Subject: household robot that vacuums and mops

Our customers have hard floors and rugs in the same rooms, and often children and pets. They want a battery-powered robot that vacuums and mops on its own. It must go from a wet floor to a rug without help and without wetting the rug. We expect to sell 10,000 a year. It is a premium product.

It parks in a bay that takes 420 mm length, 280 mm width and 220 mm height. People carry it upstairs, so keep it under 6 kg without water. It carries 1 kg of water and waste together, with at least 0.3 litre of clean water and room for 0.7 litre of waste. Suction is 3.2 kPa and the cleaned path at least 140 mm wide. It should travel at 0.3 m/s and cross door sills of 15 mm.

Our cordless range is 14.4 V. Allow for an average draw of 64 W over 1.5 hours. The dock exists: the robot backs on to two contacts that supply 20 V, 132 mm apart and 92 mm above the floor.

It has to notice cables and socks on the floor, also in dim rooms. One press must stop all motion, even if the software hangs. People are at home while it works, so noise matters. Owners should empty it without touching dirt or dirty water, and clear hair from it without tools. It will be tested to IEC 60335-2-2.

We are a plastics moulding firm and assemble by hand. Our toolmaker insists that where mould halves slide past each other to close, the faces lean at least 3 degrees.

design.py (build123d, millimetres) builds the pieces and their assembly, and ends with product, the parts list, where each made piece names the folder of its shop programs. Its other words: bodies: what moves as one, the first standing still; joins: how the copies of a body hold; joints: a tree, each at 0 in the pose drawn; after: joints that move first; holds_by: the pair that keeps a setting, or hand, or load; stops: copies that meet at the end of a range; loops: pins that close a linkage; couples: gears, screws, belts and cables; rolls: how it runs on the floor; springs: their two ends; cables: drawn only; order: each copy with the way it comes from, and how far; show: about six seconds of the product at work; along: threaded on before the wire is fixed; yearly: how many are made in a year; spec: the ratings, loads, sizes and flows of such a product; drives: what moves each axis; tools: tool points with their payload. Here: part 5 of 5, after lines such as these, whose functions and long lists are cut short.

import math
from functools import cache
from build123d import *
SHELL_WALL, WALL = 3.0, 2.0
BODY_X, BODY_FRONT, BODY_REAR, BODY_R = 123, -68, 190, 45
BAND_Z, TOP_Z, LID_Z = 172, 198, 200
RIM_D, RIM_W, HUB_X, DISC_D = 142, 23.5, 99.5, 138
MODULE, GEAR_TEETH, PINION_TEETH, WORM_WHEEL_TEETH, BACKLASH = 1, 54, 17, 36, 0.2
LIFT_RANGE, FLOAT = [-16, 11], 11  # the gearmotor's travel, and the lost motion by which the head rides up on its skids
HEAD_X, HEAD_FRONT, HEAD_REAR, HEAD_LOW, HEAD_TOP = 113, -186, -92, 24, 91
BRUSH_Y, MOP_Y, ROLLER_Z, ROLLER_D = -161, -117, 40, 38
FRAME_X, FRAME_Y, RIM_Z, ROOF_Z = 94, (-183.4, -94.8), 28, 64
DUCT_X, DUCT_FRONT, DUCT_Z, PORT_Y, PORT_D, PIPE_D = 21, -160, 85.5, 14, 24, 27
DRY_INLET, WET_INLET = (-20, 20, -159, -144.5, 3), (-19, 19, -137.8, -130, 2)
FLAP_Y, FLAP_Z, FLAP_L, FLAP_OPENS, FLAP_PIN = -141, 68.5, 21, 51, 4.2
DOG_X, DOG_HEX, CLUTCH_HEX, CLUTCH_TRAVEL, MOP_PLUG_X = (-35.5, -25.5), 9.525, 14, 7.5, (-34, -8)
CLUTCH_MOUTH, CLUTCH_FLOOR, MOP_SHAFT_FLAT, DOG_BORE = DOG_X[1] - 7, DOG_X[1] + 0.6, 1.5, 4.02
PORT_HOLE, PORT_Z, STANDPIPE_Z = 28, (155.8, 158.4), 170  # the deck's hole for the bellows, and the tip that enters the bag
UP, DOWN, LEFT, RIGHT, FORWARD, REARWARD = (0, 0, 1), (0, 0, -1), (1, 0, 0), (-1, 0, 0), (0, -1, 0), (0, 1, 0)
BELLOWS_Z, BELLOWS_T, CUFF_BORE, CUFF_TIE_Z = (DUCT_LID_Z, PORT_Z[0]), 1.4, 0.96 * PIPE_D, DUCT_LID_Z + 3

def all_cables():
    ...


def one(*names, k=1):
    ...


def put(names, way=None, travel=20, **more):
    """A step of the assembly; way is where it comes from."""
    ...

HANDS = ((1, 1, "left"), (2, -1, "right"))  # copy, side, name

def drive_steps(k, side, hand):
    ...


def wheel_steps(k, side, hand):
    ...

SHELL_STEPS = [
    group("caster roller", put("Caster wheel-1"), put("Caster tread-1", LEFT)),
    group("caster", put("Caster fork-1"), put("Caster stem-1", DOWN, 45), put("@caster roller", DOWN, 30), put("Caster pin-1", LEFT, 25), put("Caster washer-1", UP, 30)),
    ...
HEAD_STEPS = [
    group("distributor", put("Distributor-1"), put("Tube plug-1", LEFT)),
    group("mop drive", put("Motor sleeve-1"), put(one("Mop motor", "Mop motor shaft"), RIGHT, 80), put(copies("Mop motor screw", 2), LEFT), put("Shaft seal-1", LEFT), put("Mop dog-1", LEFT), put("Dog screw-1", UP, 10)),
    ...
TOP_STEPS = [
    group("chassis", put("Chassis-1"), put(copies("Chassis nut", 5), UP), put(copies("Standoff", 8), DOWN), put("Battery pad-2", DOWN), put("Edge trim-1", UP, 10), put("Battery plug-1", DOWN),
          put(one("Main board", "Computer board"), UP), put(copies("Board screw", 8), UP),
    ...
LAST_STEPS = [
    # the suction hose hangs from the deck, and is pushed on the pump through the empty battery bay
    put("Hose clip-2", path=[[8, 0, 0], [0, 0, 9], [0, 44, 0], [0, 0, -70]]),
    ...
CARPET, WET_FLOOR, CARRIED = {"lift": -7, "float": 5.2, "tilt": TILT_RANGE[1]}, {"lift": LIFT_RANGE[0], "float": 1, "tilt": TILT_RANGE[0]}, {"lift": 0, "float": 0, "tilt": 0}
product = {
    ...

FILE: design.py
    "couples": [
        *[couple for k, _, hand in HANDS for couple in (
            {"follows": f"{hand} idler", "drive": f"{hand} wheel", "ratio": -GEAR_TEETH / PINION_TEETH, "between": one("Compound gear", "Final gear", k=k)},
            {"follows": f"{hand} worm", "drive": f"{hand} idler", "ratio": -WORM_WHEEL_TEETH, "between": one("Worm", "Compound gear", k=k)})],
        {"follows": "brush motor", "drive": "brush", "between": one("Motor pulley", "Brush pulley"), "belt": "Belt-1"},
    ],
    "springs": [{"copy": "Clutch spring-1", "from": ["clutch", [CLUTCH_FLOOR + WALL, MOP_Y, ROLLER_Z]], "to": ["mop", [MOP_PLUG_X[1] - WALL, MOP_Y, ROLLER_Z]]},
                {"copy": "Bellows-1", "from": ["head", [0, PORT_Y, BELLOWS_Z[0]]], "to": ["frame", [0, PORT_Y, BELLOWS_Z[1]]]}],
    "drives": [
        *[{"joint": f"{hand} wheel", "by": one("Wheel motor", "Wheel motor shaft", k=k), "rated": 0.5, "peak": 1.5, "speed": 300} for k, _, hand in HANDS],
        {"joint": "lift", "by": one("Lift motor", "Lift output"), "rated": 2.5, "peak": 4, "speed": 24},
        {"joint": "tilt", "by": one("Tilt actuator", "Push rod"), "rated": 40, "peak": 80, "speed": 6},
        {"joint": "brush", "by": one("Brush motor", "Brush motor shaft"), "rated": 0.07, "peak": 0.15, "speed": 9000},
        {"joint": "mop", "by": one("Mop motor", "Mop motor shaft"), "rated": 0.2, "peak": 0.4, "speed": 1260},
        {"joint": "flap", "by": one("Servo", "Servo output"), "rated": 0.03, "peak": 0.08, "speed": 300},
        {"joint": "blower", "by": one("Blower", "Impeller"), "rated": 0.012, "peak": 0.024, "speed": 144000},
    ],
    # Rails. The pack, 14.4 V (16.8 charged), 4.5 A at work and 10 A for a moment, reaches the main board by its plug and a slow 10 A fuse; two switches there lead on, and both are open when the robot is off.
    # System rail, 2 A fuse: the power key or the dock closes its switch, and the controller holds it. It feeds the main board's 3.3 V, 0.1 A (controller, encoders, lid and bag sensors) and the computer board.
    # Drive rail: every bridge, the blower (5 A fuse) and the head (4 A fuse). Its switch is worked by a latch that the round stop key, or a break in its wire, clears without any processor.
    # Charge: the dock's 20 V come in by both contacts, a 4 A fuse and a diode to a buck charger: 2 A, 16.8 V, end of charge, and none outside 0 to 45 C by the pack's thermistor.
    # 5 V, 2 A: computer board's converter, for computer, fan, amplifier and key board. 3.3 V, 0.5 A: its second converter, for the cameras; the key board's regulator feeds the microphones.
    # 5 V, 0.5 A: head board's converter, for the servo and a 3.3 V regulator for its controller. All signals between boards are of 3.3 V.
    # Main board: a bridge and a lead each for both wheel motors with their encoders and the lift motor with its sensor (limited to 1.25 A), the tilt actuator with its potentiometer (0.3 A)
    # and the pump (0.6 A); supply, speed command and speed signal for the blower's own driver; lid and bag sensors; the link to the computer; the harness to the head. The worms brake; no brake is wired.
    # Head board: a bridge for the mop motor (1.5 A) with a shunt that shows a jam, supply (2 A fuse) and signals for the brush motor's own driver, and the servo's pulse.
    # Computer board: five cameras, fan, speaker, and the key board with three keys, ring lamp, two infrared lamps and two chains of microphones; the wires of stop and power key only pass over it.
    # The computer's radio has its antenna on the shell's right wall, clear of heat sink, chassis and tank; a coaxial lead plugs on the module.
    # The last two are no cables but silicone hoses, 4 x 2, clipped on their nipples
    # The leads to band and deck are 120 longer than drawn, so that they are plugged with the top lifted; the surplus folds down beside the side walls
    "cables": all_cables(),

    "rolls": {"along": list(FORWARD), "wheels": [["left wheel", "Tyre-1"], ["right wheel", "Tyre-2"], ["caster wheel", "Caster tread-1"]]},
    "tools": [{"on": "Deck-1", "at": [0, 90, 150], "payload_kg": 1}],
    "order": [put("Body shell-1"), put("Speaker-1", UP, 150), *drive_steps(*HANDS[0]), *drive_steps(*HANDS[1]), *SHELL_STEPS, *HEAD_STEPS, *TOP_STEPS, *wheel_steps(*HANDS[0]), *wheel_steps(*HANDS[1]), *LAST_STEPS],
    "show": [
        {"move": CARPET, "seconds": 1},
        {"move": {"roll": 200, "brush": 1440, "blower": 3600}, "seconds": 1.3, "steady": True},
        {"move": {**WET_FLOOR, "flap": FLAP_OPENS}, "seconds": 1.1},
        {"move": {"roll": 350, "mop": -720, "blower": 7200}, "seconds": 1.1, "steady": True},
        {"move": {**CARRIED, "lift": LIFT_RANGE[1], "flap": 0}, "seconds": 1.2},
        {"move": {**CARRIED, "roll": 0}, "seconds": 1},
    ],
    "spec": {"size": [2 * (HUB_X + RIM_W + WALL), BODY_REAR - HEAD_FRONT, LID_Z], "grams": 5100, "volts": 14.4, "watts": 64, "run_hours": 1.5,
             "flows": [{"of": "air", "bar": 0.032, "in": [0, sum(DRY_INLET[2:4]) / 2, ROOF_Z], "out": [0, PORT_Y, STANDPIPE_Z - 2], "open": {"flap": 0}, "bore": 12}]},
}
